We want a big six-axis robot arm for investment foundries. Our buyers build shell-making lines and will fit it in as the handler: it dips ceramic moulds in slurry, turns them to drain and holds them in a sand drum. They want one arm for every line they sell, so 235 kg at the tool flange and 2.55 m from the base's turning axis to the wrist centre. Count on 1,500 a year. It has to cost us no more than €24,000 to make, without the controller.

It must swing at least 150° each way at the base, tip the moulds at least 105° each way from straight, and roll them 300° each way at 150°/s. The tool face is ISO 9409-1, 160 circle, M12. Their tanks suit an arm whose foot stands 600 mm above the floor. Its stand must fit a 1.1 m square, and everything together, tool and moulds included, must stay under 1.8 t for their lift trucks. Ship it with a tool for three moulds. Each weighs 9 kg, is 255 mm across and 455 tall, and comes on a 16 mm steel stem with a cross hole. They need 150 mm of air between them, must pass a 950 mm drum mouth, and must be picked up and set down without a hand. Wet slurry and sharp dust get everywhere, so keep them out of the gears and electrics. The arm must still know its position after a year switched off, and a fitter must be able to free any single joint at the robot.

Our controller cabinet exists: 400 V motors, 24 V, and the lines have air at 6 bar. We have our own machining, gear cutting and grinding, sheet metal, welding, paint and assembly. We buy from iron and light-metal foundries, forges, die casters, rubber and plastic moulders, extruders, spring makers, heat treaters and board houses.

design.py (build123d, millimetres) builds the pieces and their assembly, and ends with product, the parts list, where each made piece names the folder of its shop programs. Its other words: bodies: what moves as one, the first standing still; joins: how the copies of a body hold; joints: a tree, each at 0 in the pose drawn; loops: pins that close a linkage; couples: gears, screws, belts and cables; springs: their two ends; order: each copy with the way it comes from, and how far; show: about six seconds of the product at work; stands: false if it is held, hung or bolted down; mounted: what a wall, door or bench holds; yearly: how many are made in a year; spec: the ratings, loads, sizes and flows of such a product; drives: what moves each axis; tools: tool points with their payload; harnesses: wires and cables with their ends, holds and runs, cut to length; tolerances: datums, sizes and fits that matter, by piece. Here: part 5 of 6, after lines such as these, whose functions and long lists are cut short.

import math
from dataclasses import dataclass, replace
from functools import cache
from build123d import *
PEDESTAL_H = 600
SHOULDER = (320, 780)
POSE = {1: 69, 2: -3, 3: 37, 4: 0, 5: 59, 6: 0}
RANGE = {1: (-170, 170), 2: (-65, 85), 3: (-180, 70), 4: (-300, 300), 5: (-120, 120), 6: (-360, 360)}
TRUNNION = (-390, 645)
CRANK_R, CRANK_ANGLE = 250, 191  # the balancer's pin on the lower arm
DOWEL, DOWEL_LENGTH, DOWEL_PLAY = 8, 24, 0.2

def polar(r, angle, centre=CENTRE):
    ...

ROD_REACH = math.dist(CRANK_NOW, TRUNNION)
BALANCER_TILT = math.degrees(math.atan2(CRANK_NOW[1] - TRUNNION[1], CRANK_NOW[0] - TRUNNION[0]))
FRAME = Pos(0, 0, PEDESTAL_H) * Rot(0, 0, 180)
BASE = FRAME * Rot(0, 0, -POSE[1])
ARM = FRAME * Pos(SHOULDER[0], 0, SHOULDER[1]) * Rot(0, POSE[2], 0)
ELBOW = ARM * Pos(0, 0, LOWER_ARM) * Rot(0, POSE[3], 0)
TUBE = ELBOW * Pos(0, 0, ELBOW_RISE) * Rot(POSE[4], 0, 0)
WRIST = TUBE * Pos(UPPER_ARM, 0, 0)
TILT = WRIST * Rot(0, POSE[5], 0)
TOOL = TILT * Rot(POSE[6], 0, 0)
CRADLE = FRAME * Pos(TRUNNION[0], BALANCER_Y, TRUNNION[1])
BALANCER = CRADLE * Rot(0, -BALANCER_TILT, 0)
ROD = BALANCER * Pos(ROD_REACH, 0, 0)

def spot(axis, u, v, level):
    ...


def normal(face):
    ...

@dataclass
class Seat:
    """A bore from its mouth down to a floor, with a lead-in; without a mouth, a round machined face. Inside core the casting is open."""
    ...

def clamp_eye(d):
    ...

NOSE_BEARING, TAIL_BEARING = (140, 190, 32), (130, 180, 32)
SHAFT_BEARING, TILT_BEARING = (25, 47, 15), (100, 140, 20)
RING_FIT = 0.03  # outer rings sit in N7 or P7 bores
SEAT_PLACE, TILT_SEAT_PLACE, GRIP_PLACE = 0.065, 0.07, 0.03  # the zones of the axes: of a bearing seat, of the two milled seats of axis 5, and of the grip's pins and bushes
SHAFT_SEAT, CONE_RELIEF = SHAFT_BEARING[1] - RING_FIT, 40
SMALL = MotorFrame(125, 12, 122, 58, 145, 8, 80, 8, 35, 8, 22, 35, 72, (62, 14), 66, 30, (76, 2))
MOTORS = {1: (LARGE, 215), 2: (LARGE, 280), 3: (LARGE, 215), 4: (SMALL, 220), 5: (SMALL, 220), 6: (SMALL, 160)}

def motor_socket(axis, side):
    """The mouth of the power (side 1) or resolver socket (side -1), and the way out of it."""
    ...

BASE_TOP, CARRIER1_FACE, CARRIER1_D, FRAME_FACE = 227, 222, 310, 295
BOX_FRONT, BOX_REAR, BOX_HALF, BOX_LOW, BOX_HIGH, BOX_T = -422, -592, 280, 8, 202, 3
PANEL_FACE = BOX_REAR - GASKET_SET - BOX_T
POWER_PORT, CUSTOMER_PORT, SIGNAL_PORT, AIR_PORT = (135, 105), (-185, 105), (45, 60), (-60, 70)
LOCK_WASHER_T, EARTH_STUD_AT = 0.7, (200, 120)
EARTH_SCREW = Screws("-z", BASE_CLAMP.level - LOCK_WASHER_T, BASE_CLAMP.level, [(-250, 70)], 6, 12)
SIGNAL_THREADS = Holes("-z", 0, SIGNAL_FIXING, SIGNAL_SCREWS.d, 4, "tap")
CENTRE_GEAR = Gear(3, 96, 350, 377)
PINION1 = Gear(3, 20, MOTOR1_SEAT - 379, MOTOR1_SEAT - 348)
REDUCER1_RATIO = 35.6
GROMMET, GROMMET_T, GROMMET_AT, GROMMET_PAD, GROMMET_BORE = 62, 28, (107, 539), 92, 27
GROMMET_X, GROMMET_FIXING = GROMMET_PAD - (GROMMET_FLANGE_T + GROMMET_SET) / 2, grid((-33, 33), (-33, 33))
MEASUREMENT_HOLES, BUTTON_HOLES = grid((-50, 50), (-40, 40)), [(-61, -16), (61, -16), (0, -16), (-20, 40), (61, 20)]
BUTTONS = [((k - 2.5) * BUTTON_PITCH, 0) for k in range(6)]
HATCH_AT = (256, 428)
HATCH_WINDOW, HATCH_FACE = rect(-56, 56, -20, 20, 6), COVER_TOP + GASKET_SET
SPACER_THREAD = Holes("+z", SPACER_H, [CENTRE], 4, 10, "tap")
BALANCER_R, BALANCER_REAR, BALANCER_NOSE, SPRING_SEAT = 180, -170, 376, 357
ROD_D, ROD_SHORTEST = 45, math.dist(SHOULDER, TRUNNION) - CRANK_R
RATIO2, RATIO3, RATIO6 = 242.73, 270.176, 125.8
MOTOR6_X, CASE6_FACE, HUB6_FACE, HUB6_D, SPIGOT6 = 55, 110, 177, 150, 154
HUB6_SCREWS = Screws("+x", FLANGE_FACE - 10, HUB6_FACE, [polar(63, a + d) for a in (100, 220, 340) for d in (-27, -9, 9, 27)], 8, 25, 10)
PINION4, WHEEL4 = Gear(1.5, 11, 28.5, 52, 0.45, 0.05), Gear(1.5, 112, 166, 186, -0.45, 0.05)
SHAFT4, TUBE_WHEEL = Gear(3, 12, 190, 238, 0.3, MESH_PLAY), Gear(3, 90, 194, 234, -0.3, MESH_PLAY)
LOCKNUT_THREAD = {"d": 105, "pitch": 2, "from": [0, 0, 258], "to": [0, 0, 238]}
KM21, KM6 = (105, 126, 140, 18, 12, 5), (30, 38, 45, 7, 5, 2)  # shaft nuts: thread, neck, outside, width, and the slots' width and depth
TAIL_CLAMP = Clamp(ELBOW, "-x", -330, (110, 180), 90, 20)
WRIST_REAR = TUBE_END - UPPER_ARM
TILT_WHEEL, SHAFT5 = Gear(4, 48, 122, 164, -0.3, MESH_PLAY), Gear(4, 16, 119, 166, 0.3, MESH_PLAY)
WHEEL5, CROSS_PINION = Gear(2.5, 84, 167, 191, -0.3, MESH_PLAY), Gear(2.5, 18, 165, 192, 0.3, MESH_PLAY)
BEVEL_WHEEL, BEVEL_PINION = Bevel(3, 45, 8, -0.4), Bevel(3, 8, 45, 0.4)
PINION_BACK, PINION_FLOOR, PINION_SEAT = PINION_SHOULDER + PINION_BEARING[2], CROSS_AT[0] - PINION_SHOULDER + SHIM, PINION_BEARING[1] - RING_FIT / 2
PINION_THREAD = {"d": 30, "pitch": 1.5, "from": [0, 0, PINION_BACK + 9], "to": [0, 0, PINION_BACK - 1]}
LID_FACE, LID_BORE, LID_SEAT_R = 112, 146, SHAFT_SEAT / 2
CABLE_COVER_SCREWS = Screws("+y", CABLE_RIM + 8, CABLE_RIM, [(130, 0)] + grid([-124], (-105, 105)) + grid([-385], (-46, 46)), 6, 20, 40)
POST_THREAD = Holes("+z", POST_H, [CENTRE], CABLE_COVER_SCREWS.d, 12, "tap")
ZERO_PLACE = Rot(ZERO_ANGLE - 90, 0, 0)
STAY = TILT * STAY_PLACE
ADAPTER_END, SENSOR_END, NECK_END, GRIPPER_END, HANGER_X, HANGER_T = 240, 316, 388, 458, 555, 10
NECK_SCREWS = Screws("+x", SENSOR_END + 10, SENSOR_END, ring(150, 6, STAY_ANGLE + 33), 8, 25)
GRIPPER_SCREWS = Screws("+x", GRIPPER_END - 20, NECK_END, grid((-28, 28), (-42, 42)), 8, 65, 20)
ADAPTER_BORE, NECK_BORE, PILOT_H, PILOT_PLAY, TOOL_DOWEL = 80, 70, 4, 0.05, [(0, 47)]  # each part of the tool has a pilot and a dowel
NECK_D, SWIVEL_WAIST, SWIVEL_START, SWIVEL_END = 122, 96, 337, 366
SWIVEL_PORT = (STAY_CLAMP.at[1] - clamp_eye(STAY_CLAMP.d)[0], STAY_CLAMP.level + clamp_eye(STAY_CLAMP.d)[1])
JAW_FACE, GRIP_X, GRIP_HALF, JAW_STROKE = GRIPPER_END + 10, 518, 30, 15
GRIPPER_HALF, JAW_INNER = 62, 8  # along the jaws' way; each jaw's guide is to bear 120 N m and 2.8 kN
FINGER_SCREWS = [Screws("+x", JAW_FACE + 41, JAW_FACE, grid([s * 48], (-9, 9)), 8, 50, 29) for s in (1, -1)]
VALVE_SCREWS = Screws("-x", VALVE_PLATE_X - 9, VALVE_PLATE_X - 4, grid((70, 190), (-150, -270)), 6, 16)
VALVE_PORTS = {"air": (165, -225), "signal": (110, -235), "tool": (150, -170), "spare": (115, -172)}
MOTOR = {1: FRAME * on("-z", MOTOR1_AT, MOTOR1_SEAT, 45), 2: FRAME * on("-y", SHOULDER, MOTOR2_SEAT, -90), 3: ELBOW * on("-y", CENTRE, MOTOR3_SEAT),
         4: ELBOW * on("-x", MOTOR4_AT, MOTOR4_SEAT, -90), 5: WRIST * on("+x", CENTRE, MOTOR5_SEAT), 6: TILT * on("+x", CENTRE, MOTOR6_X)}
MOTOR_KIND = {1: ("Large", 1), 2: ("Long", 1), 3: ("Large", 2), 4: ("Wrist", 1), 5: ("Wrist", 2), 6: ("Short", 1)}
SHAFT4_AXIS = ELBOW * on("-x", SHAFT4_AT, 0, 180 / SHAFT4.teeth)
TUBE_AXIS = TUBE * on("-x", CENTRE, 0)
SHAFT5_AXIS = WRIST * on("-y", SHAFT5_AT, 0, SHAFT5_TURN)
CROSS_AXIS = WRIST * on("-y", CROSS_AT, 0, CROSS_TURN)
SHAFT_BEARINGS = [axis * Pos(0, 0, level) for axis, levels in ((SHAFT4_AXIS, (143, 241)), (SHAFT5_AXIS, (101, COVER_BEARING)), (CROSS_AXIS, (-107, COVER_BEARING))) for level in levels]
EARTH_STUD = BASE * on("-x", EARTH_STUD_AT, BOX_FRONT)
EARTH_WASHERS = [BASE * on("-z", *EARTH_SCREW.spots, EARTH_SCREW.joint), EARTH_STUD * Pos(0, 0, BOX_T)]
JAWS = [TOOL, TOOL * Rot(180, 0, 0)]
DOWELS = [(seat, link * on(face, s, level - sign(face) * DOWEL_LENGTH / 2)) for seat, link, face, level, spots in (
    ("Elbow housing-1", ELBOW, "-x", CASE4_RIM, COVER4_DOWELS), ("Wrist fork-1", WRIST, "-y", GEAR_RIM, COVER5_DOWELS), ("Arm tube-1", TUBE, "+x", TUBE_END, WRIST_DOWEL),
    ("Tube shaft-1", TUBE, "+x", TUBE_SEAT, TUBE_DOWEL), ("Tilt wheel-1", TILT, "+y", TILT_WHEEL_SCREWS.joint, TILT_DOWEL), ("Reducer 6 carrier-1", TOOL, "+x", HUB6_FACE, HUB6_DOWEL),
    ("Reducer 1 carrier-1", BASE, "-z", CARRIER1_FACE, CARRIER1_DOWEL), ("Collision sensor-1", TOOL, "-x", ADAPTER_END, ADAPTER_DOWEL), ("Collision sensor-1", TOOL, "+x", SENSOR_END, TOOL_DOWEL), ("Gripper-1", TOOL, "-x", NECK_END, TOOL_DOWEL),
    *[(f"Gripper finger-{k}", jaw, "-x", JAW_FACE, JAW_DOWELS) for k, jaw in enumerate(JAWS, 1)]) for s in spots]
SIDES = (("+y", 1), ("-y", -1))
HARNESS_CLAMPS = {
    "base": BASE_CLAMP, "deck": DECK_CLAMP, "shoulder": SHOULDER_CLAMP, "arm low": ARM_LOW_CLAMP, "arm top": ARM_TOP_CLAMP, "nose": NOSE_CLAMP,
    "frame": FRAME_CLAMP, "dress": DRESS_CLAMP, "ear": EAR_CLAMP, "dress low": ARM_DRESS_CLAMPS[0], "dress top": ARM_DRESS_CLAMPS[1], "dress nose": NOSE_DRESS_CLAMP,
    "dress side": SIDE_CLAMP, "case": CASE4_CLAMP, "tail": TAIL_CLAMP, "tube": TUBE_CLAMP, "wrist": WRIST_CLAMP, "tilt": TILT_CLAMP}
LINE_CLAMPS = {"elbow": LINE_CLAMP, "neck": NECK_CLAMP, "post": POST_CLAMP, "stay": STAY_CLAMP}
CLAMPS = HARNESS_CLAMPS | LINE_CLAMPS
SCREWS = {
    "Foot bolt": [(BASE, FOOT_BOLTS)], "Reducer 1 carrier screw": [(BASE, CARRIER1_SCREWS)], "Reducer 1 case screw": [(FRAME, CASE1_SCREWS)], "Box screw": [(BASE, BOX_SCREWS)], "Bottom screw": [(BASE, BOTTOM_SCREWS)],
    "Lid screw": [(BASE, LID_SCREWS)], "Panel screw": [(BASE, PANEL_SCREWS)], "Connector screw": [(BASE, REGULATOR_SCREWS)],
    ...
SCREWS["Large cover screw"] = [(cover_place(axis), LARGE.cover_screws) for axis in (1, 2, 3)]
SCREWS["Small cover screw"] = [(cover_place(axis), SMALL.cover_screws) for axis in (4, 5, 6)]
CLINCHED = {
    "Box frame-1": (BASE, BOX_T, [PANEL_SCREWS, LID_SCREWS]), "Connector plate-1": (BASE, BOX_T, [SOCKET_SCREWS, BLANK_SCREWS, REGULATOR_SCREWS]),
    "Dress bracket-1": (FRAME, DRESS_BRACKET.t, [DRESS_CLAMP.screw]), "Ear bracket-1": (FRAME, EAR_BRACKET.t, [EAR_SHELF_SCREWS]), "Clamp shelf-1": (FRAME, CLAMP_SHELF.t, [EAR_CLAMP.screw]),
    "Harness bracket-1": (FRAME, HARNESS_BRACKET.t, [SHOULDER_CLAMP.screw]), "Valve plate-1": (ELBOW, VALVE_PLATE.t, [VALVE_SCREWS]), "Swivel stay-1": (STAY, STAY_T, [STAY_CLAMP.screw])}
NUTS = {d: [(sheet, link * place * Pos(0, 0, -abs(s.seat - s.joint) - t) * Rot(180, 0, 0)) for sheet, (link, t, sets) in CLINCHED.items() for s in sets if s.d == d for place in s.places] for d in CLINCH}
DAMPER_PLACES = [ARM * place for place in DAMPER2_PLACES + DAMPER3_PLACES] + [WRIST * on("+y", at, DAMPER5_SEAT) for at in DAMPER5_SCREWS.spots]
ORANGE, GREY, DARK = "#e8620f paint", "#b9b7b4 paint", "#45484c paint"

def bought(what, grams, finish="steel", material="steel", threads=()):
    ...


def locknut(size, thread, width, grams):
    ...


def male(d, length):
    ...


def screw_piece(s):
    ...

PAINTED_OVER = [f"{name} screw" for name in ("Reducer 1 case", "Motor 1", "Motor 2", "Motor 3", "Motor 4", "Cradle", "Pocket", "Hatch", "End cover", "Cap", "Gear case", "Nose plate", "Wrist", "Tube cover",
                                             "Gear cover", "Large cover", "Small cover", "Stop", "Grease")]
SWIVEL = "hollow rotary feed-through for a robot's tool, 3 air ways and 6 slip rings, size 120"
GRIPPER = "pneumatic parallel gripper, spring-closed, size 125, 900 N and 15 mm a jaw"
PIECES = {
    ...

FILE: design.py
    "Locknut": locknut("KM21", LOCKNUT_THREAD, KM21[3], 850), "Pinion nut": locknut("KM6", PINION_THREAD, KM6[3], 43),
    "Pinion shim": bought("shim ring DIN 988 50x62x0.5", 4), "Friction washer": bought("friction washer 58x93x0.2, spring steel coated with nickel and diamond, 12 holes", 5, "nickel"),
    "Heavy connector": bought("modular heavy-duty connector 24B, 500 V, 12 poles 40 A and 20 poles 16 A, bulkhead housing with wide hood", 900, DARK, "aluminium"),
    "Signal connector": bought("M23 signal connector, 12 poles, flange socket with plug", 180, "nickel", "brass", SIGNAL_THREADS.threads()),
    "Filter regulator": bought("air filter regulator G1/4 with gauge", 850, "aluminium", "aluminium"),
    "Valve unit": bought("valve manifold 24 V with two solenoid valves, regulator and pressure switches", 3200, "#5c5e61 paint", "aluminium"),
    "Collision sensor": bought("pneumatic collision sensor, size 191", 6200, "#a8937f paint", "aluminium", NECK_SCREWS.tapped.threads()),
    "Swivel hub": bought(SWIVEL, 1450, "aluminium", "aluminium", GRIPPER_SCREWS.tapped.threads()), "Swivel ring": bought(SWIVEL, 650, "black anodised", "aluminium"),
    "Gripper": bought(GRIPPER, 2300, "aluminium", "aluminium"), "Gripper jaw": bought(GRIPPER, 640, threads=FINGER_SCREWS[0].tapped.threads()),
    "Battery": bought("lithium thionyl chloride primary battery pack 7.2 V 2.6 Ah with lead and adhesive pad", 60, "black plastic", "plastic"),
    "Line post": bought("hexagon spacer M6x50 male-female, stud 20 long", 35, "zinc steel", threads=[male(CABLE_COVER_SCREWS.d, CABLE_COVER_SCREWS.length), *POST_THREAD.threads()]),
    "Board spacer": bought("hexagon spacer M4x80 male-female", 24, "brass", "brass", [male(4, 8), *SPACER_THREAD.threads()]),
    **{f"Cable clamp {c.d}": bought(f"rubber-lined cable clamp DIN 3016 {c.d} mm", c.d, "blackened steel") for c in CLAMPS.values()},
    **{name: screw_piece(sets[0][1]) | ({"finish": ORANGE} if name in PAINTED_OVER else {}) for name, sets in SCREWS.items()}}


# ---------------------------------------------------------------- bodies and joints
def one(*names):
    return [f"{name}-1" for name in names]


def some(name, *numbers):
    return [f"{name}-{k}" for k in numbers]


def every(name, count):
    return some(name, *range(1, count + 1))


def screws(name, *sets):
    """The copies of these sets of a screw, or of all its sets."""
    counts = [len(s.spots) for _, s in SCREWS[name]]
    return [f"{name}-{sum(counts[:k]) + i + 1}" for k in sets or range(len(counts)) for i in range(counts[k])]


def all_screws(*names):
    return [copy for name in names for copy in screws(name)]


def nuts(*sheets):
    return [f"Clinch nut M{d}-{k}" for d in NUTS for k, (sheet, _) in enumerate(NUTS[d], 1) if sheet in sheets]


def dowels(*seats):
    return [f"Dowel 8-{k}" for k, (seat, _) in enumerate(DOWELS, 1) if seat in seats]


def post_rings(axis):
    return some("Socket O-ring", 2 * axis - 7, 2 * axis - 6) if axis in (4, 5) else []


def clamp_copy(name):
    d = CLAMPS[name].d
    return f"Cable clamp {d}-{[n for n, c in CLAMPS.items() if c.d == d].index(name) + 1}"


def clamps_on(*links):
    return [copy for k, (name, c) in enumerate(CLAMPS.items()) if any(c.link is link for link in links) for copy in (clamp_copy(name), *screws("Clamp screw", k))]


def motor_part(axis, part):
    return "%s motor %s-%d" % (MOTOR_KIND[axis][0], part, MOTOR_KIND[axis][1])


def motor_body(axis):
    kind, n = MOTOR_KIND[axis]
    return [motor_part(axis, part) for part in ("housing", "stator", "brake", "resolver")] + some(f"{kind} motor bearing", 2 * n - 1, 2 * n)


def motor_trim(axis):
    """Its O-ring, its cover and the cover's screws."""
    size, k = ("Large", axis) if axis < 4 else ("Small", axis - 3)
    return [f"{size} motor O-ring-{k}", f"Large motor cover-{k}" if axis < 4 else motor_part(axis, "cover"), *screws(f"{size} cover screw", k - 1)]


def motors(*axes):
    return [copy for axis in axes for copy in motor_body(axis) + motor_trim(axis) + post_rings(axis) + screws(f"Motor {axis} screw")]


PINIONS = dict(enumerate(one("Axis 1 pinion", "Reducer 2 input gear", "Reducer 3 input gear", "Axis 4 pinion", "Pinion coupling", "Reducer 6 input gear"), 1))
TOOL_STACK = one("Tool flange", "Reducer 6 carrier", "Tool adapter", "Collision sensor", "Swivel hub", "Gripper")
BODIES = {
    "base": one("Base"),
    "frame": one("Frame", "Reducer 1 case", "Reducer 2 case", "Centre bearing outer", "Deck seal", "Stop pin", "Measurement board", "Brake release board", "Pocket gasket", "Pocket cover", "Battery hatch", "Battery", "Button guard",
                 "Hatch gasket", "Pocket grommet", "Potting", "Grommet plate", "Dress bracket", "Ear bracket", "Clamp shelf", "Harness bracket", "Cradle") + every("Grommet sleeve", 4)
    + nuts(*one("Dress bracket", "Ear bracket", "Clamp shelf", "Harness bracket")) + every("Board spacer", len(BUTTON_HOLES)) + every("Button cap", len(BUTTONS)) + screws("Grease screw", 0)
    + [c for name in ("Large reducer O-ring", "Dowel 12", "Trunnion bearing outer", "Trunnion cap", "Trunnion seal") for c in every(name, 2)] + motors(1, 2) + clamps_on(FRAME) + screws("Oil plug", 0, 1, 2, 3, 9)
    + all_screws("Reducer 1 case screw", "Reducer 2 case screw", "Cradle screw", "Board screw", "Button board screw", "Pocket screw", "Hatch screw", "Bracket screw", "Shelf screw", "Stop screw", "Grommet screw"),
    "lower arm": one("Lower arm", "Reducer 2 carrier", "Reducer 3 carrier", "Hub 2 O-ring", "Hub 3 O-ring", "Eye pin", "Eye bearing inner") + every("Eye spacer", 2) + every("Damper", 4) + every("Damper sleeve", 4) + every("Washer plate", 3) + clamps_on(ARM)
    + screws("Oil plug", 4) + all_screws("Reducer 2 carrier screw", "Reducer 3 carrier screw", "Damper screw", "Eye screw"),
    "balancer": one("Balancer housing", "Balancer end cover", "Balancer cap", "Rod bush", "Rod seal", "Outer spring", "Middle spring", "Inner spring")
    + [c for name in ("Trunnion pin", "Trunnion spacer", "Trunnion shim", "Trunnion bearing inner") for c in every(name, 2)] + every("Cap washer", 4) + all_screws("End cover screw", "Cap screw", "Trunnion screw"),
    "balancer rod": one("Piston rod", "Piston", "Rod eye", "Eye stud", "Eye bearing outer", "Eye ring", "Piston screw") + ["Rod seal-2"] + screws("Grease screw", 1, 2),
    "elbow": one("Elbow housing", "Reducer 3 case", "Reducer 3 O-ring", "Nose plate", "Gear case cover", "Valve plate", "Valve unit", "Nose bearing outer", "Tail bearing outer", "Nose seal", "Tail seal")
    + every("Shaft bearing outer", 2) + one("Bearing shim") + nuts("Valve plate-1") + dowels("Elbow housing-1") + motors(3, 4) + clamps_on(ELBOW) + screws("Oil plug", 5, 6, 7) + all_screws("Reducer 3 case screw", "Gear case screw", "Nose plate screw", "Valve plate screw", "Valve screw"),

    "upper arm": one("Arm tube", "Tube shaft", "Tube wheel", "Tube spacer", "Tube key", "Locknut", "Nose bearing inner", "Tail bearing inner", "Tube cover", "Wrist fork", "Wrist cable cover", "Wrist gear cover", "Bevel lid", "Wrist damper", "Line post")
    + one("Tail shim", "Motor shim", "Pinion shim", "Pinion sleeve", "Pinion bearing outer", "Support seal") + every("Tilt bearing outer", 2) + every("Tilt seal", 2) + some("Shaft bearing outer", 3, 4, 5, 6)
    + dowels(*one("Wrist fork", "Arm tube", "Tube shaft"))
    + some("Bearing shim", 2, 3, 4) + some("Damper sleeve", 5, 6) + one("Bevel lid O-ring") + motors(5) + clamps_on(TUBE, WRIST) + screws("Oil plug", 8)
    + all_screws("Tube screw", "Wrist screw", "Tube cover screw", "Bevel lid screw", "Gear cover screw", "Cable cover screw", "Wrist damper screw"),
    "tilt housing": one("Tilt housing", "Tilt wheel", "Friction washer", "Support shaft", "Tilt shim", "Reducer 6 case", "Reducer 6 O-ring", "Small oil plug", "Zero plate", "Swivel stay", "Swivel ring") + every("Tilt bearing inner", 2) + dowels("Tilt wheel-1") + motors(6)
    + nuts("Swivel stay-1") + clamps_on(TILT, STAY) + all_screws("Stay screw", "Zero plate screw", "Tilt wheel screw", "Support screw", "Reducer 6 case screw"),
    "flange": TOOL_STACK + dowels(*TOOL_STACK) + ["Hub 6 O-ring-1", "Dowel 12-3"] + every("Flange O-ring", len(HUB6_SCREWS.spots)) + all_screws("Flange screw", "Adapter screw", "Sensor screw", "Neck screw", "Gripper screw"),
    **{f"jaw {k}": [f"Gripper jaw-{k}", f"Gripper finger-{k}", *some("Grip bush", 2 * k - 1, 2 * k), *dowels(f"Gripper finger-{k}"), *screws("Finger screw", k - 1)] for k in (1, 2)},
    "hanger": one("Hanger knob", "Hanger plate") + every("Grip pin", 2) + every("Diamond pin", 2) + every("Hanger socket", 3) + every("Shell mould", 3) + all_screws("Knob screw", "Hanger screw", "Stem screw"),
    "centre gear": one("Centre gear", "Centre bearing inner"),
    "axis 4 shaft": one("Axis 4 pinion shaft", "Axis 4 wheel", "Axis 4 key") + some("Shaft bearing inner", 1, 2),
    "axis 5 shaft": one("Axis 5 pinion shaft", "Axis 5 wheel", "Axis 5 key") + some("Shaft bearing inner", 3, 4),
    "cross shaft": one("Cross shaft", "Bevel wheel", "Bevel key") + some("Shaft bearing inner", 5, 6),
    **{f"rotor {axis}": [motor_part(axis, "rotor"), pinion] for axis, pinion in PINIONS.items()}}
BODIES["rotor 5"] += one("Bevel pinion", "Pinion bearing inner", "Pinion nut")


def at(link, x=0, y=0, z=0):
    return [round(v, 4) for v in (link * Pos(x, y, z)).position]


def along(link, way):
    return [round(v, 8) for v in (link * Pos(normal(way) if isinstance(way, str) else Vector(way).normalized())).position - link.position]


def hinge(name, fixed, moving, link, way="+z", **more):
    return {"name": name, "type": "hinge", "on": fixed, "moves": moving, "at": at(link), "axis": along(link, way), **more}


LINKS = ["base", "frame", "lower arm", "elbow", "upper arm", "tilt housing", "flange"]
AXES = {1: (FRAME * Pos(0, 0, BASE_TOP), "+z"), 2: (ARM, "+y"), 3: (ELBOW, "+y"), 4: (TUBE, "+x"), 5: (TILT, "+y"), 6: (TOOL * Pos(HUB6_FACE, 0, 0), "+x")}
ROD_LONGEST = math.dist(polar(CRANK_R, CRANK_ANGLE - RANGE[2][1], SHOULDER), TRUNNION)
# The ranges are those that the controller allows. The stops of axes 1, 2, 3 and 5 lie a few degrees beyond them; 4 and 6 have none.
JOINTS = [
    *[hinge(f"axis {k}", LINKS[k - 1], LINKS[k], *AXES[k], range=[end - POSE[k] for end in RANGE[k]]) for k in AXES],
    hinge("balancer swing", "frame", "balancer", CRADLE, "+y", range=[BALANCER_TILT - 31, BALANCER_TILT + 10]),
    {"name": "balancer stroke", "type": "slide", "on": "balancer", "moves": "balancer rod", "at": at(BALANCER, SPRING_SEAT), "axis": along(BALANCER, "+x"), "range": [ROD_SHORTEST - ROD_REACH - 1, ROD_LONGEST - ROD_REACH + 1]},
    hinge("centre gear", "frame", "centre gear", FRAME * Pos(0, 0, CENTRE_GEAR.start)), hinge("axis 4 shaft", "elbow", "axis 4 shaft", SHAFT_BEARINGS[0]),
    hinge("axis 5 shaft", "upper arm", "axis 5 shaft", SHAFT_BEARINGS[2]), hinge("cross shaft", "upper arm", "cross shaft", CROSS_AXIS),
    *[{"name": f"jaw {k}", "type": "slide", "on": "flange", "moves": f"jaw {k}", "at": at(jaw, GRIPPER_END, (JAW_INNER + GRIPPER_HALF) / 2), "axis": along(jaw, "+y"), "range": [0, JAW_STROKE]} for k, jaw in enumerate(JAWS, 1)],
    {"name": "hanger", "type": "slide", "on": "flange", "moves": "hanger", "at": at(TOOL, GRIP_X), "axis": along(TOOL, "+x"), "range": [0, 70], "comes_out": True,
     "after": {"jaw 1": JAW_STROKE, "jaw 2": JAW_STROKE}, "holds_by": ["Grip pin-1", "Grip bush-1"]},
    *[hinge(f"rotor {axis}", LINKS[link], f"rotor {axis}", MOTOR[axis]) for axis, link in zip(MOTOR, (1, 1, 3, 3, 4, 5))]]


def couple(follows, drive, ratio, follower, driver, **more):
    return {"follows": follows, "drive": drive, "ratio": ratio, "between": one(follower, driver), **more}


COUPLES = [
    couple("centre gear", "axis 1", -REDUCER1_RATIO, "Centre gear", "Reducer 1 carrier", unit=True),
    couple("rotor 1", "centre gear", CENTRE_GEAR.teeth / PINION1.teeth, "Axis 1 pinion", "Centre gear"),
    couple("rotor 2", "axis 2", -RATIO2, "Reducer 2 input gear", "Reducer 2 carrier", unit=True),
    couple("rotor 3", "axis 3", RATIO3, "Reducer 3 input gear", "Reducer 3 carrier", unit=True),
    couple("axis 4 shaft", "axis 4", TUBE_WHEEL.teeth / SHAFT4.teeth, "Axis 4 pinion shaft", "Tube wheel"),
    couple("rotor 4", "axis 4 shaft", -WHEEL4.teeth / PINION4.teeth, "Axis 4 pinion", "Axis 4 wheel"),
    couple("axis 5 shaft", "axis 5", TILT_WHEEL.teeth / SHAFT5.teeth, "Axis 5 pinion shaft", "Tilt wheel"),
    couple("cross shaft", "axis 5 shaft", -WHEEL5.teeth / CROSS_PINION.teeth, "Cross shaft", "Axis 5 wheel"),
    couple("rotor 5", "cross shaft", BEVEL_WHEEL.teeth / BEVEL_PINION.teeth, "Bevel pinion", "Bevel wheel"),
    couple("rotor 6", "axis 6", RATIO6, "Reducer 6 input gear", "Reducer 6 carrier", unit=True)]
# Rated and peak torque at the joint in N m, speed in degrees a second. Axes 2, 3 and 6 are rated by their reducers;
# axis 1 by its motor's 20 N m, at 170.9 to 1 and 79%; 4 and 5 by the motor's 18 N m, at 76.4 to 1 and 96%, and at 78.75 to 1 and 94%. With the balancer, the full payload asks at most about 5,390 N m of axis 2, at 30° of lean.
DRIVES = {1: (2700, 7840, 100), 2: (5390, 13470, 90), 3: (4010, 10040, 90), 4: (1320, 2800, 170), 5: (1330, 3000, 120), 6: (680, 1700, 190)}
# Wheels and pinions are shrunk on warm, keys sit tight in their slots and the nuts are clinched
PRESSED = {
    "Frame-1": one("Deck seal", "Pocket grommet") + some("Dowel 12", 1, 2), "Centre gear-1": one("Centre bearing inner"), "Pocket cover-1": every("Button cap", len(BUTTONS)),
    "Cradle-1": every("Trunnion bearing outer", 2) + every("Trunnion cap", 2) + every("Trunnion seal", 2), "Balancer housing-1": one("Rod bush", "Rod seal"),
    "Rod eye-1": one("Eye bearing outer", "Eye ring") + ["Rod seal-2"], "Elbow housing-1": one("Nose bearing outer", "Tail bearing outer", "Nose seal", "Shaft bearing outer"),
    "Gear case cover-1": ["Tail seal-1", "Shaft bearing outer-2"], "Tube shaft-1": one("Tube wheel", "Nose bearing inner", "Tail bearing inner", "Tube key"),
    "Wrist fork-1": every("Tilt bearing outer", 2) + every("Tilt seal", 2) + one("Support seal", "Pinion bearing outer") + ["Shaft bearing outer-3"], "Bevel pinion-1": one("Pinion bearing inner"),
    "Axis 4 pinion shaft-1": BODIES["axis 4 shaft"][1:], "Axis 5 pinion shaft-1": BODIES["axis 5 shaft"][1:], "Cross shaft-1": BODIES["cross shaft"][1:],
    "Support shaft-1": ["Tilt bearing inner-1"], "Tilt wheel-1": ["Tilt bearing inner-2"], "Tool flange-1": ["Dowel 12-3"], "Box wall-1": ["Earth stud-1"], "Hanger knob-1": every("Grip pin", 2) + every("Diamond pin", 2),
    "Wrist gear cover-1": some("Shaft bearing outer", 4, 6), "Bevel lid-1": ["Shaft bearing outer-5"], **{f"Gripper finger-{k}": some("Grip bush", 2 * k - 1, 2 * k) for k in (1, 2)},
    **{sheet: nuts(sheet) for sheet in CLINCHED}, **{motor_part(axis, "rotor"): [pinion] for axis, pinion in PINIONS.items()}}
JOINS = [[copy, seat, "press"] for seat, copies in PRESSED.items() for copy in copies] + [["Battery-1", "Battery hatch-1", "glue"]]  # by its adhesive pad
JOINS += [[f"Dowel 8-{k}", seat, "press"] for k, (seat, _) in enumerate(DOWELS, 1)]
JOINS += [[f"Pedestal leg-{k}", plate, "weld"] for k in range(1, 5) for plate in (f"Floor plate-{k}", "Pedestal top-1")]  # MAG fillet welds
JOINS += [["Box frame-1", "Box wall-1", "weld"]]  # a tight seam, dressed flush under the gaskets


# ---------------------------------------------------------------- order of assembly
def put(copies, link=None, way=None, travel=None):
    step = {"put": [copies] if isinstance(copies, str) else copies}
    return step | ({"from": along(link, way), "travel": travel} if link else {})


def led_in(copies, link, *moves):
    return {"put": copies, "path": [[round(b - a, 3) for a, b in zip(at(link), at(link, *move))] for move in moves]}


def screw_in(name, *sets):
    return [put(screws(name, k), SCREWS[name][k][0], SCREWS[name][k][1].face, SCREWS[name][k][1].length + SCREWS[name][k][1].sink + 2) for k in sets or range(len(SCREWS[name]))]


def clamp_on(*names):
    return [step for name in names for step in (put(clamp_copy(name), CLAMPS[name].place, "+z", 15), *screw_in("Clamp screw", list(CLAMPS).index(name)))]


def group(name, steps, link, way, travel):
    return [{"group": name, "steps": steps}, put(f"@{name}", link, way, travel)]


def fit_sheet(copy, way, travel, *more):
    """A piece of sheet, with its clinch nuts pressed in first."""
    pressed = [put(f"Clinch nut M{d}-{k}", place, "+z", 5) for d in NUTS for k, (sheet, place) in enumerate(NUTS[d], 1) if sheet == copy]
    return group(copy[:-2].lower(), [put(copy), *pressed, *more], CLINCHED[copy][0], way, travel)


def rings(name, number=1):
    return [f"{name} inner-{number}", f"{name} outer-{number}"]


def dowel_in(seat):
    return [put(f"Dowel 8-{k}", place, "+z", DOWEL_LENGTH) for k, (piece, place) in enumerate(DOWELS, 1) if piece == seat]


def fit_cup(k, shim, link, way):
    """The cup of a gear shaft's bearing on its shim, in a cover."""
    return [put(f"Bearing shim-{shim}", link, way, 60), put(f"Shaft bearing outer-{k}", link, way, 60)]


def fit_cone(k, way, travel=25):
    """Its cone is pressed on while the shaft's other end stands on the anvil."""
    return put(f"Shaft bearing inner-{k}", SHAFT_BEARINGS[k - 1], way, travel)


def fit_motor(axis, travel):
    o_ring, cover, *cover_screws = motor_trim(axis)
    steps = [put(motor_body(axis) + [motor_part(axis, "rotor")]), put(o_ring, MOTOR[axis], "+z", 40)]
    steps += [put("Motor shim-1", MOTOR[axis], "+z", 20)] if axis == 5 else []
    steps += [put(PINIONS[axis], MOTOR[axis], "+z", 60)]
    steps += [*[put(copy, MOTOR[axis], "-z", 10) for copy in post_rings(axis)], put(cover, MOTOR[axis], "-z", 45), put(cover_screws, MOTOR[axis], "-z", 55)]
    return group(f"motor {axis}", steps, MOTOR[axis], "-z", travel) + screw_in(f"Motor {axis} screw")


def fit_reducer(axis, o_ring, link, way, *more, dowels=()):
    inward = {"+": "-", "-": "+"}[way[0]] + way[1]
    return group(f"reducer {axis}", [put([*one(f"Reducer {axis} case", f"Reducer {axis} carrier"), *more]), *dowels, put(o_ring, link, inward, 90)], link, way, 200) + screw_in(f"Reducer {axis} case screw")


TURNTABLE = [
    put("Frame-1"), put("Stop pin-1", FRAME, "-z", 125), *screw_in("Stop screw"), put("Deck seal-1", FRAME, "-z", 130),
    {"group": "centre gear", "steps": [put("Centre gear-1"), put(rings("Centre bearing"), FRAME, "+z", 25)]}, *fit_reducer(1, "Large reducer O-ring-1", FRAME, "-z", "@centre gear"),
    *group("cable tube", [put("Cable tube-1"), put("Cable tube O-ring-1", FRAME, "+z", 200)], FRAME, "-z", 220),
    *dowel_in("Reducer 1 carrier-1"), put("Drain O-ring-1", BASE, "-z", 10), put("Base-1", BASE, "-z", 100), *screw_in("Reducer 1 carrier screw"), *screw_in("Drain plug")]
BALANCER_UNIT = [
    put("Balancer housing-1"), put("Rod bush-1", BALANCER, "+x", 110), put("Rod seal-1", BALANCER, "+x", 20), put(one("Outer spring", "Middle spring", "Inner spring"), BALANCER, "-x", 570),
    *group("piston", [put("Piston rod-1"), put("Piston-1", ROD, "-x", 50), *screw_in("Piston screw")], ROD, "-x", 600),
    put("Balancer end cover-1", BALANCER, "-x", 40), *screw_in("End cover screw"), put("Balancer cap-1", BALANCER, "-x", 30), put(every("Cap washer", 4), BALANCER, "-x", 30), *screw_in("Cap screw"),
    put("Eye stud-1", ROD, "+x", 70),
    *group("rod eye", [put("Rod eye-1"), put(rings("Eye bearing"), ROD, "-y", 50), put("Eye ring-1", ROD, "-y", 30), put("Rod seal-2", ROD, "+y", 20), *screw_in("Grease screw", 1, 2),
                       *[put(f"Eye spacer-{k}", ROD, face, 30) for k, (face, _) in enumerate(SIDES, 1)]], ROD, "+x", 50)]
TRUNNIONS = [step for k, (face, _) in enumerate(SIDES, 1) for step in (
    put(f"Trunnion seal-{k}", CRADLE, face, 80), put(f"Trunnion spacer-{k}", CRADLE, face, 80), put(f"Trunnion shim-{k}", CRADLE, face, 60), put(rings("Trunnion bearing", k), CRADLE, face, 60),
    put(f"Trunnion pin-{k}", CRADLE, face, 90), *screw_in("Trunnion screw", k - 1), put(f"Trunnion cap-{k}", CRADLE, face, 20))]
# The tube's wheel can't pass the shaft's upper cone: it is warmed and laid in mesh, and both are lowered into the case together.
AXIS4_GEARS = [put("Axis 4 pinion shaft-1"), put("Axis 4 key-1", SHAFT4_AXIS, "+x", 20), put("Axis 4 wheel-1", SHAFT4_AXIS, "-z", 50), fit_cone(1, "-z"), fit_cone(2, "+z"), put("Tube wheel-1", ELBOW, "-y", 100)]
ELBOW_UNIT = [
    put("Elbow housing-1"), *fit_reducer(3, "Reducer 3 O-ring-1", ELBOW, "-y"), put("Hub 3 O-ring-1", ELBOW, "-y", 20),
    *group("tube shaft", [put("Tube shaft-1"), put(rings("Nose bearing"), TUBE, "-x", 570), *dowel_in("Tube shaft-1")], TUBE, "+x", 600), put("Nose seal-1", TUBE, "+x", 45),
    put("Arm tube-1", TUBE, "+x", 30), *[put(copy, TUBE, "+x", 450) for copy in screws("Tube screw")], *dowel_in("Arm tube-1"),
    put(rings("Tail bearing"), TUBE, "-x", 200), put("Tail shim-1", TUBE, "-x", 170), put("Tube spacer-1", TUBE, "-x", 170), led_in(["Tube key-1"], TUBE_AXIS, (12, 0, 0), (0, 0, 150)), put("Shaft bearing outer-1", ELBOW, "-x", 80),
    *group("axis 4 gears", AXIS4_GEARS, TUBE, "-x", 170), put("Locknut-1", TUBE, "-x", 80), *dowel_in("Elbow housing-1"),
    *group("gear case cover", [put("Gear case cover-1"), put("Tail seal-1", ELBOW, "+x", 110), *fit_cup(2, 1, ELBOW, "+x")], ELBOW, "-x", 110), *screw_in("Gear case screw"), *fit_motor(4, 70), put("Nose plate-1", ELBOW, "+y", 20), *screw_in("Nose plate screw")]
TILT_UNIT = [put("Tilt housing-1"), *fit_reducer(6, "Reducer 6 O-ring-1", TILT, "+x", dowels=dowel_in("Reducer 6 carrier-1")), *fit_motor(6, 240), *screw_in("Small oil plug"),
             put("Hub 6 O-ring-1", TOOL, "+x", 20), *group("tool flange", [put("Tool flange-1"), put("Dowel 12-3", TOOL, "+x", 20), put(every("Flange O-ring", len(HUB6_SCREWS.spots)), TOOL, "-x", 25)], TOOL, "+x", 40),
             *screw_in("Flange screw"), put("Zero plate-1", TILT * ZERO_PLACE, "+z", 15), *screw_in("Zero plate screw")]
# Each tilt bearing is pressed on its shaft first. The fork is warmed, so that their outer rings go in without force on the balls.
WRIST_UNIT = [
    put("Wrist fork-1"), put("Wrist damper-1", WRIST, "+y", 30), put(some("Damper sleeve", 5, 6), WRIST, "+y", 30), *screw_in("Wrist damper screw"), put("Shaft bearing outer-3", WRIST, "-y", 90),
    *[put(f"Tilt seal-{k}", WRIST, face, 100) for k, (face, _) in enumerate(SIDES, 1)], *group("tilt unit", TILT_UNIT, TILT, "+x", 300),
    *group("support shaft", [put("Support shaft-1"), put("Tilt shim-1", TILT, "-y", 40), put(rings("Tilt bearing"), TILT, "-y", 40)], TILT, "+y", 60), *screw_in("Support screw"), put("Support seal-1", WRIST, "+y", 30),
    *group("tilt wheel", [put("Tilt wheel-1"), put(rings("Tilt bearing", 2), TILT, "+y", 40), *dowel_in("Tilt wheel-1"), put("Friction washer-1", TILT, "+y", 15)], TILT, "-y", 120), *screw_in("Tilt wheel screw"),
    *group("axis 5 shaft", [put("Axis 5 pinion shaft-1"), put("Axis 5 key-1", SHAFT5_AXIS, "+x", 25), put("Axis 5 wheel-1", SHAFT5_AXIS, "+z", 50), fit_cone(3, "-z"), fit_cone(4, "+z")], WRIST, "-y", 90),
    *group("cross shaft", [put("Cross shaft-1"), put("Bevel key-1", CROSS_AXIS, "+x", 25), fit_cone(6, "+z")], WRIST, "-y", 300), put("Bevel wheel-1", WRIST, "+y", 190), fit_cone(5, "-z", 50),
    *group("bevel lid", [put("Bevel lid-1"), put("Bevel lid O-ring-1", WRIST, "-y", 20), *fit_cup(5, 3, WRIST, "-y")], WRIST, "+y", 50), *screw_in("Bevel lid screw"),
    *dowel_in("Wrist fork-1"), *group("wrist gear cover", [put("Wrist gear cover-1"), *fit_cup(4, 2, WRIST, "+y"), *fit_cup(6, 4, WRIST, "+y")], WRIST, "-y", 45), *screw_in("Gear cover screw"),
    put("Pinion shim-1", WRIST, "-x", 130), *group("bevel pinion", [put("Bevel pinion-1"), put(rings("Pinion bearing"), WRIST, "-x", 50), put("Pinion nut-1", WRIST, "-x", 25)], WRIST, "-x", 170),
    put("Pinion sleeve-1", WRIST, "-x", 100), *fit_motor(5, 170)]
FINGERS = [step for k, jaw in enumerate(JAWS, 1) for step in (
    *group(f"finger {k}", [put(f"Gripper finger-{k}"), *dowel_in(f"Gripper finger-{k}"), put(some("Grip bush", 2 * k - 1, 2 * k), jaw, "-y", 15)], TOOL, "+x", 20), *screw_in("Finger screw", k - 1))]
HANGER_UNIT = [put("Hanger knob-1"), *[put([f"Grip pin-{k}", f"Diamond pin-{k}"], TOOL, face, 15) for k, (face, _) in enumerate(SIDES, 1)], put("Hanger plate-1", TOOL, "+x", 20), *screw_in("Knob screw"),
               put(every("Hanger socket", 3), TOOL, "+x", 20), *screw_in("Hanger screw"), put(every("Shell mould", 3), TOOL, "+x", 40), *screw_in("Stem screw")]
JAWS_OPEN = {copy: [JAW_STROKE * v for v in along(jaw, "+y")] for k, jaw in enumerate(JAWS, 1) for copy in BODIES[f"jaw {k}"]}
POCKET_GLAND = [*group("pocket gland", [put("Pocket grommet-1"), put("Potting-1") | {"in_place": "poured"}, put(every("Grommet sleeve", 4), FRAME, "-x", 10), put("Grommet plate-1", FRAME, "-x", 10)], FRAME, "-x", 30),
                *screw_in("Grommet screw")]
PEDESTAL = [put("Pedestal top-1"), put(every("Pedestal leg", 4), BASE, "-z", 30), put(every("Floor plate", 4), BASE, "-z", 30)]
# The robot is built and wired on a stand; the clamps and covers are closed over the harness, and only then does it go on its pedestal.
# The gear rooms are filled through their plugs; the oil is left out
ORDER = [
    *TURNTABLE,
    *fit_sheet("Box frame-1", "-x", 60, put("Box wall-1", BASE, "+x", 180), put("Earth stud-1", BASE, "+x", 20)), *screw_in("Box screw"), put("Panel gasket-1", BASE, "-x", 10),
    *[put(f"Earth washer-{k}", place, "+z", 20) for k, place in enumerate(EARTH_WASHERS, 1)],
    *fit_sheet("Connector plate-1", "-x", 20, put("Signal connector-1", BASE, "-x", 20), *screw_in("Signal screw")), *screw_in("Panel screw"),
    put(every("Heavy connector", 2) + every("Blanking plate", 2) + one("Filter regulator"), BASE, "-x", 40), *screw_in("Socket screw"), *screw_in("Connector screw"),
    put(some("Dowel 12", 1, 2), FRAME, "+z", 30), put("Cradle-1", FRAME, "+z", 120), *screw_in("Cradle screw"), *screw_in("Oil plug", 0, 1, 2, 3), *fit_motor(1, 110),
    *fit_reducer(2, "Large reducer O-ring-2", FRAME, "-y"), put("Hub 2 O-ring-1", ARM, "-y", 20),
    *group("lower arm", [put("Lower arm-1"), *[put(f"{name}-{k}", place, "+z", 45) for name in ("Damper", "Damper sleeve") for k, place in enumerate(DAMPER_PLACES[:4], 1)], *screw_in("Damper screw")], ARM, "-y", 100),
    *screw_in("Reducer 2 carrier screw"), *fit_motor(2, 280),
    *group("balancer", BALANCER_UNIT, BALANCER, (-1, 0, 1), 400), *TRUNNIONS, *screw_in("Grease screw", 0), put("Eye pin-1", ARM, "-y", 110), *screw_in("Eye screw"),
    *group("elbow", ELBOW_UNIT, ARM, "+y", 100), put(every("Washer plate", 3), ARM, "-y", 140), *screw_in("Reducer 3 carrier screw"), *screw_in("Oil plug", 4, 5, 6, 7), *fit_motor(3, 200),
    *group("wrist", WRIST_UNIT, WRIST, "+x", 200), *[put(copy, TUBE, "-x", 60) for copy in screws("Wrist screw")], *screw_in("Oil plug", 8),
    put("Measurement board-1", FRAME, "+y", 100), *screw_in("Board screw"), put(every("Board spacer", len(BUTTON_HOLES)), FRAME, "+y", 100), put("Brake release board-1", FRAME, "+y", 30), *screw_in("Button board screw"),
    *fit_sheet("Dress bracket-1", "+y", 30), *fit_sheet("Ear bracket-1", "-y", 30), *fit_sheet("Harness bracket-1", "-y", 30), *screw_in("Bracket screw"), *fit_sheet("Clamp shelf-1", "-y", 20), *screw_in("Shelf screw"),
    *fit_sheet("Valve plate-1", "+y", 30), *screw_in("Valve plate screw"), put("Valve unit-1", ELBOW, "-x", 60), *screw_in("Valve screw"),
    put("Tool adapter-1", TOOL, "+x", 30), *screw_in("Adapter screw"),
    *group("collision sensor", [put("Collision sensor-1"), *dowel_in("Collision sensor-1")], TOOL, "+x", 20), *screw_in("Sensor screw"), put(one("Swivel hub", "Swivel ring"), TOOL, "+x", 20), *screw_in("Neck screw"),
    *fit_sheet("Swivel stay-1", "+z", 30), *screw_in("Stay screw"),
    *group("gripper", [put(["Gripper-1", *every("Gripper jaw", 2)]), *dowel_in("Gripper-1")], TOOL, "+x", 60), *screw_in("Gripper screw"), *FINGERS,
    *screw_in("Earth screw"), led_in(["Earth nut-1"], BASE, (-50, 0, 0), (0, 0, 110)), *POCKET_GLAND, *clamp_on(*HARNESS_CLAMPS), put("Bottom plate-1", BASE, "-z", 30), *screw_in("Bottom screw"),
    put("Lid gasket-1", BASE, "+z", 10), put("Box lid-1", BASE, "+z", 30), *screw_in("Lid screw"), put("Pocket gasket-1", FRAME, "+y", 20), put("Pocket cover-1", FRAME, "+y", 30), *screw_in("Pocket screw"), *screw_in("Oil plug", 9), put(every("Button cap", len(BUTTONS)), FRAME, "+y", 15),
    put("Hatch gasket-1", FRAME, "+y", 10), *group("hatch", [put("Battery hatch-1"), put("Battery-1", FRAME, "-y", 10)], FRAME, "+y", 45), put("Button guard-1", FRAME, "+y", 20), *screw_in("Hatch screw"),
    put("Tube cover-1", TUBE, "+y", 30), *screw_in("Tube cover screw"), put("Wrist cable cover-1", WRIST, "+y", 50), *screw_in("Cable cover screw"), put("Line post-1", WRIST, "+y", 50), *clamp_on(*LINE_CLAMPS),
    *group("pedestal", PEDESTAL, BASE, "-z", 100), *[put(copy, BASE, "+z", 150) for copy in every("Foot washer", 8) + screws("Foot bolt")],
    {"group": "hanger", "steps": HANGER_UNIT}, put("@hanger", TOOL, "+x", 70) | {"aside": JAWS_OPEN}]

# ---------------------------------------------------------------- wiring
# The controller stands in a cabinet of its own; its stop button drops the contactors of the drives and of the brakes.
# Rail      source                                    way
# motors    six drives, 3 x 400 V, 4.8 to 18.1 A      heavy connector 1 - screened 4 x 2.5 (axes 1, 3), 4 x 4 (2), 4 x 1.5 (4, 5), 4 x 0.75 (6), in the tube and wrist loose PTFE cores - power plug of each motor
# BRAKE     brake contactor, 24 V, 4.8 A              heavy connector 1 - 6 x 0.75 - brake release board, diodes, clamps and fuses - 2 x 0.5 - power plug of each motor
# RELEASE   key switch, 24 V, 1 A for each button     the same cables; each button on the brake release board turns on a transistor that frees one brake
# +24V      axis computer, 24 V, 0.3 A                signal connector - screened 6 x 0.22, with the RS-485 link - measurement board
# VBAT      battery, 7.2 V, fused at 125 mA           keeps the measurement board's turn counters while the controller is off
# resolvers two exciters, 5 V rms, 10 kHz             measurement board - screened 8 x 0.25 (axes 5, 6: two screened quads of 0.14) - M12 plug of each motor; sine and cosine go to its twelve difference amplifiers
# PTC       the controller's motor temperature input  signal connector - the link cable - measurement board - two cores of each resolver cable: the six windings' thermistors in series
# tool      customer I/O, 24 V, 2 A; air, 6 bar       heavy connector 2 and filter regulator - dress pack - valve unit - gripper - collision sensor
# PE        the cabinet's earth bar                   the two earth terminals of heavy connector 1 - 4 mm2 - the base's earth screw and the box's earth stud; a core to the earth contact of each motor's plug
# Axis 4 twists the 735 mm that lie along it by 408 degrees a metre each way; the quads bear 489, the loose cores over 1,600.
MOTOR_LEADS = {1: (2.5, 13.6), 2: (4, 18.1), 3: (2.5, 13.6), 4: (1.5, 8.2), 5: (1.5, 8.2), 6: (0.75, 4.8)}  # mm2, and amps at rated torque
BRAKE_AMPS = {axis: 1 if axis < 4 else 0.6 for axis in MOTORS}
BRAKE_SUPPLY = ["BRAKE", "RELEASE", "GND"] * 2
LINK = ["+24V", "GND", "LINK_A", "LINK_B", "PTC0", "PTC6"]
# Each power plug with its contacts for U, V, W, earth and the brake's two leads.
M23, M17, M12 = ("M23 6", "1 2 6 PE 4 5".split()), ("M17 7", "1 2 3 PE 4 5".split()), ("M12 power 6", "1 2 3 PE 4 5".split())
POWER_PLUGS = {1: M23, 2: M23, 3: M23, 4: M17, 5: M17, 6: M12}
COLOURS = ["brown", "white", "green", "yellow", "grey", "pink", "blue", "red"]


def resolver_nets(axis):
    return [f"{winding}{leg}" for winding in (f"EXC{1 + axis // 4}", f"SIN{axis}", f"COS{axis}") for leg in "AB"] + [f"PTC{axis - 1}", f"PTC{axis}"]


def end(copy, by, link, place, out, **more):
    return {"on": copy, "by": by, "at": at(link, *place), "out": along(link, out), **more}


def hold(name):
    x, z = clamp_eye(CLAMPS[name].d)
    return {"by": clamp_copy(name), "at": at(CLAMPS[name].place, x, 0, z), "along": along(CLAMPS[name].place, "+y"), "after": clamp_copy(name)}


def led(link, *points):
    return [at(link, *p) for p in points]


def tied(*via):
    return {"via": list(via), "cover": "ties"}


def braided(*via):
    return {"via": list(via), "cover": "braid"}


def colour(net, k):
    return "green-yellow" if net == "PE" else COLOURS[k]


def cable(kind, start, stop, nets, amps, first=1, second=1):
    """A cable whose cores go to the pins from first at its start; at its other end to those from second, or to those that second lists."""
    pins = second if isinstance(second, list) else range(second, second + len(nets))
    return {"kind": kind, "from": start, "to": stop, "cores": [[net, str(first + k), str(pin), colour(net, k), 0 if net == "PE" else amps] for k, (net, pin) in enumerate(zip(nets, pins))]}


def hose(d, colour, start, stop):
    return {"kind": f"{colour} PU hose", "d": d, "colour": colour, "from": start, "to": stop}


def motor_leads(axis):
    """Power and brake: the cable, its source and first pin there, its nets, mm2 and amps, the plug's contacts, and the number of its first core where its jacket ends."""
    (size, amps), pins, core = MOTOR_LEADS[axis], POWER_PLUGS[axis][1], 6 * (axis - 5) + 1
    return [(f"4x{size} screened robot cable", "power", 4 * axis - 3, [f"U{axis}", f"V{axis}", f"W{axis}", "PE"], size, amps, pins[:4], core),
            ("2x0.5 robot cable", "brakes", 2 * axis - 1, [f"BRAKE{axis}", "GND"], 0.5, BRAKE_AMPS[axis], pins[4:], core + 4)]


def motor_cables(axis):
    board, first, nets = "arm resolvers" if axis < 4 else "wrist resolvers", (axis - 1) % 3 * 8 + 1, resolver_nets(axis)
    if axis < 5:
        return [*[cable(kind, source, f"motor {axis}", cores, amps, pin, pins) for kind, source, pin, cores, _, amps, pins, _ in motor_leads(axis)],
                cable("8x0.25 screened robot cable", board, f"resolver {axis}", nets, 0.05, first)]
    whole = cable("4x0.14 screened PTFE robot cable", board, f"resolver {axis}", nets, 0.05, first)
    return [*[cable(kind, source, "cores", cores, amps, pin, core) for kind, source, pin, cores, _, amps, _, core in motor_leads(axis)],
            whole | {"cores": whole["cores"][2:6]}, whole | {"cores": whole["cores"][:2] + whole["cores"][6:]}]


def loose_cores(axis):
    """From the end of the jackets, where the screens are earthed, through the iron tube to motor 5 or 6."""
    return [[net, f"cores.{core + k}", f"motor {axis}.{pin}", f"{size} mm2 PTFE flex 600 V {colour(net, k)}", 0 if net == "PE" else amps]
            for _, _, _, nets, size, amps, pins, core in motor_leads(axis) for k, (net, pin) in enumerate(zip(nets, pins))]


def in_panel(copy, by, port, deep, **more):
    return end("Connector plate-1", by, BASE, (PANEL_FACE + deep, *port), "+x", drawn=copy, fitted_in_place=True, **more)


def valve_port(name, by):
    return end("Valve unit-1", by, ELBOW, (VALVE_SCREWS.joint + 44, *VALVE_PORTS[name]), "+x")


ROBOT_HARNESS = {
    "name": "Robot", "after": screws("Finger screw")[-1],
    "ends": {
        "power": in_panel("Heavy connector-1", "heavy-duty 32", POWER_PORT, 12, amps=40, mm2=6), "customer": in_panel("Heavy connector-2", "heavy-duty 32", CUSTOMER_PORT, 12, amps=16, keyed="coding pins"),
        "signal": in_panel("Signal connector-1", "M23 12", SIGNAL_PORT, 14), "air": end("Filter regulator-1", "fitting", BASE, (PANEL_FACE + 22, *AIR_PORT), "+x"),
        "link": {"board": "Measurement board-1", "ref": "J1"}, "arm resolvers": {"board": "Measurement board-1", "ref": "J2", "keyed": "labels"}, "wrist resolvers": {"board": "Measurement board-1", "ref": "J3", "keyed": "labels"},
        "brake supply": {"board": "Brake release board-1", "ref": "J1"}, "brakes": {"board": "Brake release board-1", "ref": "J2"},
        **{f"{name} {axis}": end(motor_part(axis, "housing"), plug, MOTOR[axis], *motor_socket(axis, side), keyed="labels and lengths") for axis in MOTORS for name, plug, side in (("motor", POWER_PLUGS[axis][0], 1), ("resolver", "M12 8", -1))},
        "base earth": end("Earth screw-1", "ring M6", BASE, (*EARTH_SCREW.spots[0], EARTH_SCREW.seat), "-x", after="Earth screw-1"),
        "box earth": end("Earth stud-1", "ring M6", EARTH_STUD, (0, 0, BOX_T + LOCK_WASHER_T), "-x"),
        "cores": {"body": "elbow", "by": "strip", "at": at(TAIL_CLAMP.place, clamp_eye(TAIL_CLAMP.d)[0], -25, clamp_eye(TAIL_CLAMP.d)[1]), "along": along(ELBOW, "-y")},
        "valve air": valve_port("air", "fitting"), "valve signal": valve_port("signal", "M23 12")},
    "holds": {**{name: hold(name) for name in HARNESS_CLAMPS}, "pocket": {"by": "Potting-1", "at": at(FRAME, GROMMET_X + GROMMET_T / 2, *GROMMET_AT), "along": along(FRAME, "+x"), "after": "@pocket gland"}},
    "runs": [
        tied("power", 415, *led(BASE, (-420, 55, 92)), "base"), ["signal", 385, *led(BASE, (-420, 22, 66)), "base"], ["customer", 440, *led(BASE, (-420, -62, 98)), "base"], ["air", 380, *led(BASE, (-420, -30, 72)), "base"],
        ["power", 350, *led(BASE, (-420, 76, 110)), "base earth"], ["power", 175, *led(BASE, (-470, 150, 125)), "box earth"],
        ["base", 1340, *led(BASE, (-150, -20, 82), (-100, -140, 70), (10, -215, 60), (150, -165, 52), (185, -50, 45), (115, 15, 45), (20, 8, 105), (0, 0, 280)), "deck"],
        tied("deck", 235, *led(FRAME, (0, 25, 590), (25, 85, 585)), "pocket"), tied("deck", 205, *led(FRAME, (20, 15, 482), (60, 70, 473)), "frame"),
        ["frame", 315, *led(FRAME, (72, 235, 510), (40, 275, 595)), "motor 1"], ["frame", 330, *led(FRAME, (62, 240, 520), (20, 290, 595)), "resolver 1"],

        ["frame", 490, *led(FRAME, (130, 270, 478), (270, 390, 535)), "motor 2"], ["frame", 510, *led(FRAME, (140, 265, 465), (295, 390, 530)), "resolver 2"],
        ["pocket", 122, "link"], ["pocket", 150, "arm resolvers"], ["pocket", 155, "wrist resolvers"],
        ["pocket", 228, *led(FRAME, (200, 118, 556), (262, 90, 540)), "brake supply"], tied("pocket", 238, *led(FRAME, (195, 126, 505), (270, 90, 498)), "brakes"),
        tied("deck", 450, *led(FRAME, (8, -20, 475), (35, -100, 452), (70, -200, 435), (135, -275, 430)), "shoulder"),
        ["shoulder", 595, *led(FRAME, (320, -385, 500), (335, -370, 650), (320, -275, 780)), "arm low"],
        tied("arm low", 985, *led(ARM, (45, -215, 400), (45, -285, 800)), "arm top"),
        ["arm top", 1100, *led(ARM, (10, -360, 1160)), *led(ELBOW, (90, -400, 230), (215, -230, 350)), "nose"],
        ["nose", 550, *led(ELBOW, (222, 135, 315), (228, 192, 190), (222, 175, 60)), "motor 3"], ["nose", 585, *led(ELBOW, (232, 135, 310), (244, 196, 180), (228, 172, 35)), "resolver 3"],
        ["nose", 450, *led(ELBOW, (235, 145, 330), (255, 225, 225)), "motor 4"], ["nose", 460, *led(ELBOW, (236, 150, 335), (250, 240, 235)), "resolver 4"],
        tied("nose", 730, *led(ELBOW, (215, 125, 320), (195, 185, 200), (100, 215, 108), (-40, 255, 108)), "case"),
        tied("case", 335, *led(ELBOW, (-270, 270, 100), (-340, 215, 165)), "tail"),
        ["tail", 25, "cores"], braided("cores", 960, *led(TUBE, (-370, 10, 0), (-230, 0, 0), (0, 0, 0), (250, 8, 0)), "tube"),
        ["tube", 95, "motor 5"], ["tube", 110, "resolver 5"],
        braided("tube", 465, *led(TUBE, (430, 48, 0), (500, 84, 0), (660, 86, 0)), *led(WRIST, (-410, 124, 0)), "wrist"),
        {"via": ["wrist", 565, *led(WRIST, (-290, 142, 45), (-210, 142, 75), (-130, 142, 15), (-65, 143, -60), (10, 143, -72)), "tilt"], "cover": "conduit 10"},
        ["tilt", 75, "motor 6"], ["tilt", 115, "resolver 6"],
        ["deck", 292, *led(FRAME, (2, 30, 650)), "dress"],
        tied("dress", 935, *led(FRAME, (-140, 65, 890), (-300, 25, 920), (-470, -95, 925), (-545, -260, 935), (-550, -400, 950)), "ear"),
        tied("ear", 1500, *led(FRAME, (-500, -680, 980), (-200, -660, 830), (150, -480, 860)), *led(ARM, (20, -365, 330)), "dress low"),
        tied("dress low", 385, "dress top"),
        tied("dress top", 870, *led(ARM, (70, -440, 1080), (200, -420, 1080)), *led(ELBOW, (290, -230, 40)), "dress nose"),
        tied("dress nose", 500, *led(ELBOW, (275, -110, 330), (270, 0, 380), (262, 120, 320)), "dress side"),
        ["dress side", 530, *led(ELBOW, (290, 175, 0), (265, 170, -175)), "valve air"], ["dress side", 490, *led(ELBOW, (285, 145, 0), (290, 118, -170)), "valve signal"]],
    "wires": [["PE", "power.PE1", "base earth", "4 mm2 green-yellow", 0], ["PE", "power.PE2", "box earth", "4 mm2 green-yellow", 0], *loose_cores(5), *loose_cores(6)],
    "cables": [
        *[c for axis in MOTORS for c in motor_cables(axis)], cable("6x0.75 robot cable", "power", "brake supply", BRAKE_SUPPLY, 2.4, 25), cable("6x0.22 screened robot cable", "signal", "link", LINK, 0.3),
        cable("12x0.5 screened robot cable", "customer", "valve signal", ["TOOL_24V", "TOOL_0V", "OPEN", "CLOSE", "GRIPPED", "CRASH"], 1), hose(16, "orange", "air", "valve air")]}
COIL = [(WRIST_REAR - 12 + 1.2 * k, *polar(150 + 24 * (1 - math.cos(math.radians(30 * k))), 90 + 30 * k)) for k in range(1, 39)]  # the turns round the wrist's neck open and close with axis 4
TOOL_LINE = {  # two thin hoses and a sensor cable run side by side
    "name": "Tool line", "after": "Line post-1",
    "ends": {"valves": valve_port("tool", "fitting"), "swivel": end("Swivel ring-1", "fitting", STAY, (SWIVEL_START, *SWIVEL_PORT), "-x")},
    "holds": {name: hold(name) for name in LINE_CLAMPS},
    "runs": [["valves", 340, *led(ELBOW, (215, 140, -90), (235, 128, 40)), "elbow"],
             ["elbow", 4390, *led(TUBE, (370, 135, 35), (530, 70, 120)), *led(WRIST, *COIL, (-370, -140, -70), (-330, -80, -138)), "neck"],
             ["neck", 370, *led(WRIST, (-310, 130, -135), (-260, 190, -95), (-190, 198, -65)), "post"],
             {"via": ["post", 540, *led(WRIST, (-30, 215, -85), (70, 250, -90), (75, 190, -165), (30, 120, -205)), "stay"], "cover": "white sleeve"},  # one bow serves all of axis 5's range
             ["stay", 62, "swivel"]],
    "cables": [{"kind": "black PU hose, hybrid, with two air ways and sensor cores", "d": 10, "colour": "black", "from": "valves", "to": "swivel", "amps": 0.1}]}


def hub_line(name, start, stop, length, *points):
    """From the swivel's hub to a unit that turns with it"""
    return {"name": name, "ends": {"hub": end("Swivel hub-1", "fitting", TOOL, *start), "unit": stop}, "runs": [["hub", length, *led(TOOL, *points), "unit"]],
            "cables": [{"kind": "black PU hose, hybrid, with air ways and switch cores", "d": 6, "colour": "black", "from": "hub", "to": "unit", "amps": 0.05}]}


SENSOR_LINE = hub_line("Sensor line", ((352, -NECK_BORE / 2, 0), "+y"), end("Collision sensor-1", "fitting", TOOL, (280, -28, 0), "+y"), 125, (316, 10, 0)) | {"after": screws("Neck screw")[-1]}
GRIPPER_LINE = hub_line("Gripper line", ((378, -NECK_D / 2, 0), "-y"), end("Gripper-1", "fitting", TOOL, (424, -GRIPPER_HALF, 20), "-y"), 110, (401, -102, 10))
AIR_SUPPLY = {
    "name": "Air supply",
    "ends": {"inlet": end("Filter regulator-1", "fitting", BASE, (PANEL_FACE - 35, AIR_PORT[0] - 30, AIR_PORT[1] + 24), "+z"),
             "floor": {"by": "open", "at": at(BASE, PANEL_FACE - 440, CUSTOMER_PORT[0] - 25, 6 - PEDESTAL_H), "out": along(BASE, "+x")}},
    "runs": [["inlet", 1200, *led(BASE, *[(PANEL_FACE - x, CUSTOMER_PORT[0] + y, z) for x, y, z in ((70, 70, 190), (170, 15, 180), (260, -25, 20), (290, -25, -250), (320, -25, 80 - PEDESTAL_H))]), "floor"]],
    "cables": [hose(10, "green", "inlet", "floor")]}
BATTERY_LEAD = {
    "name": "Battery lead", "after": "Pocket gasket-1",
    "ends": {"pack": end("Battery-1", "lead", FRAME, (HATCH_AT[0] - 20, HATCH_FACE - 28, HATCH_AT[1]), "-y"), "board": {"board": "Measurement board-1", "ref": "J4"}},
    "runs": [{"via": ["pack", 160, "board"], "cover": "twisted"}],
    "wires": [["VBAT", "pack.1", "board.1", "AWG26 red", 0.01], ["GND", "pack.2", "board.2", "AWG26 black", 0.01]]}


def floor_cable(name, copy, port, out, d, amps):
    """A ready-made cable from its plug on the connector box down to the floor, on its way to the controller."""
    x, (y, z) = PANEL_FACE - out, port
    return {"name": name, "ends": {"plug": end(copy, "lead", BASE, (x, y, z), "-x"), "floor": {"by": "open", "at": at(BASE, x - 330, y, d / 2 + 1 - PEDESTAL_H), "out": along(BASE, "+x")}},
            "runs": [["plug", 870, *led(BASE, (x - 120, y, z - 70), (x - 150, y, -250), (x - 190, y, 80 - PEDESTAL_H)), "floor"]], "cables": [{"kind": "grey PVC cable", "colour": "grey", "d": d, "from": "plug", "to": "floor", "amps": amps}]}


HARNESSES = [ROBOT_HARNESS, TOOL_LINE, SENSOR_LINE, GRIPPER_LINE, AIR_SUPPLY, BATTERY_LEAD, floor_cable("Power cable", "Heavy connector-1", (POWER_PORT[0], POWER_PORT[1] - 22), 152, 24, 10),
             floor_cable("Customer cable", "Heavy connector-2", (CUSTOMER_PORT[0], CUSTOMER_PORT[1] - 22), 152, 24, 2), floor_cable("Signal cable", "Signal connector-1", SIGNAL_PORT, 84, 9, 0.3)]


def bores(cuts, depth=0.5, placed=()):
    """The fits of a piece's bores, each gauged at that share of its depth. Those whose diameters are in placed also hold their places, within the zone that it gives."""
    seats = [cut for cut in cuts if isinstance(cut, Seat) and cut.mouth is not None and abs(cut.floor - cut.mouth) > 2 and cut.d != CONE_RELIEF]
    return {"general": "ISO 2768-mK", "features": [{"at": list(spot(s.face, *s.centre, s.mouth + depth * (s.floor - s.mouth))), "d": s.d, "size": "H7" if s.d >= round(s.d) else "JS7"}
                                                   | ({"position": placed[s.d]} if s.d in placed else {}) for s in seats]}


GEAR_SEATS = dict.fromkeys([SHAFT_SEAT, PINION_SEAT, LID_BORE, SMALL.pilot, TAIL_BEARING[1] - RING_FIT], SEAT_PLACE) | {TILT_BEARING[1] - RING_FIT: TILT_SEAT_PLACE}
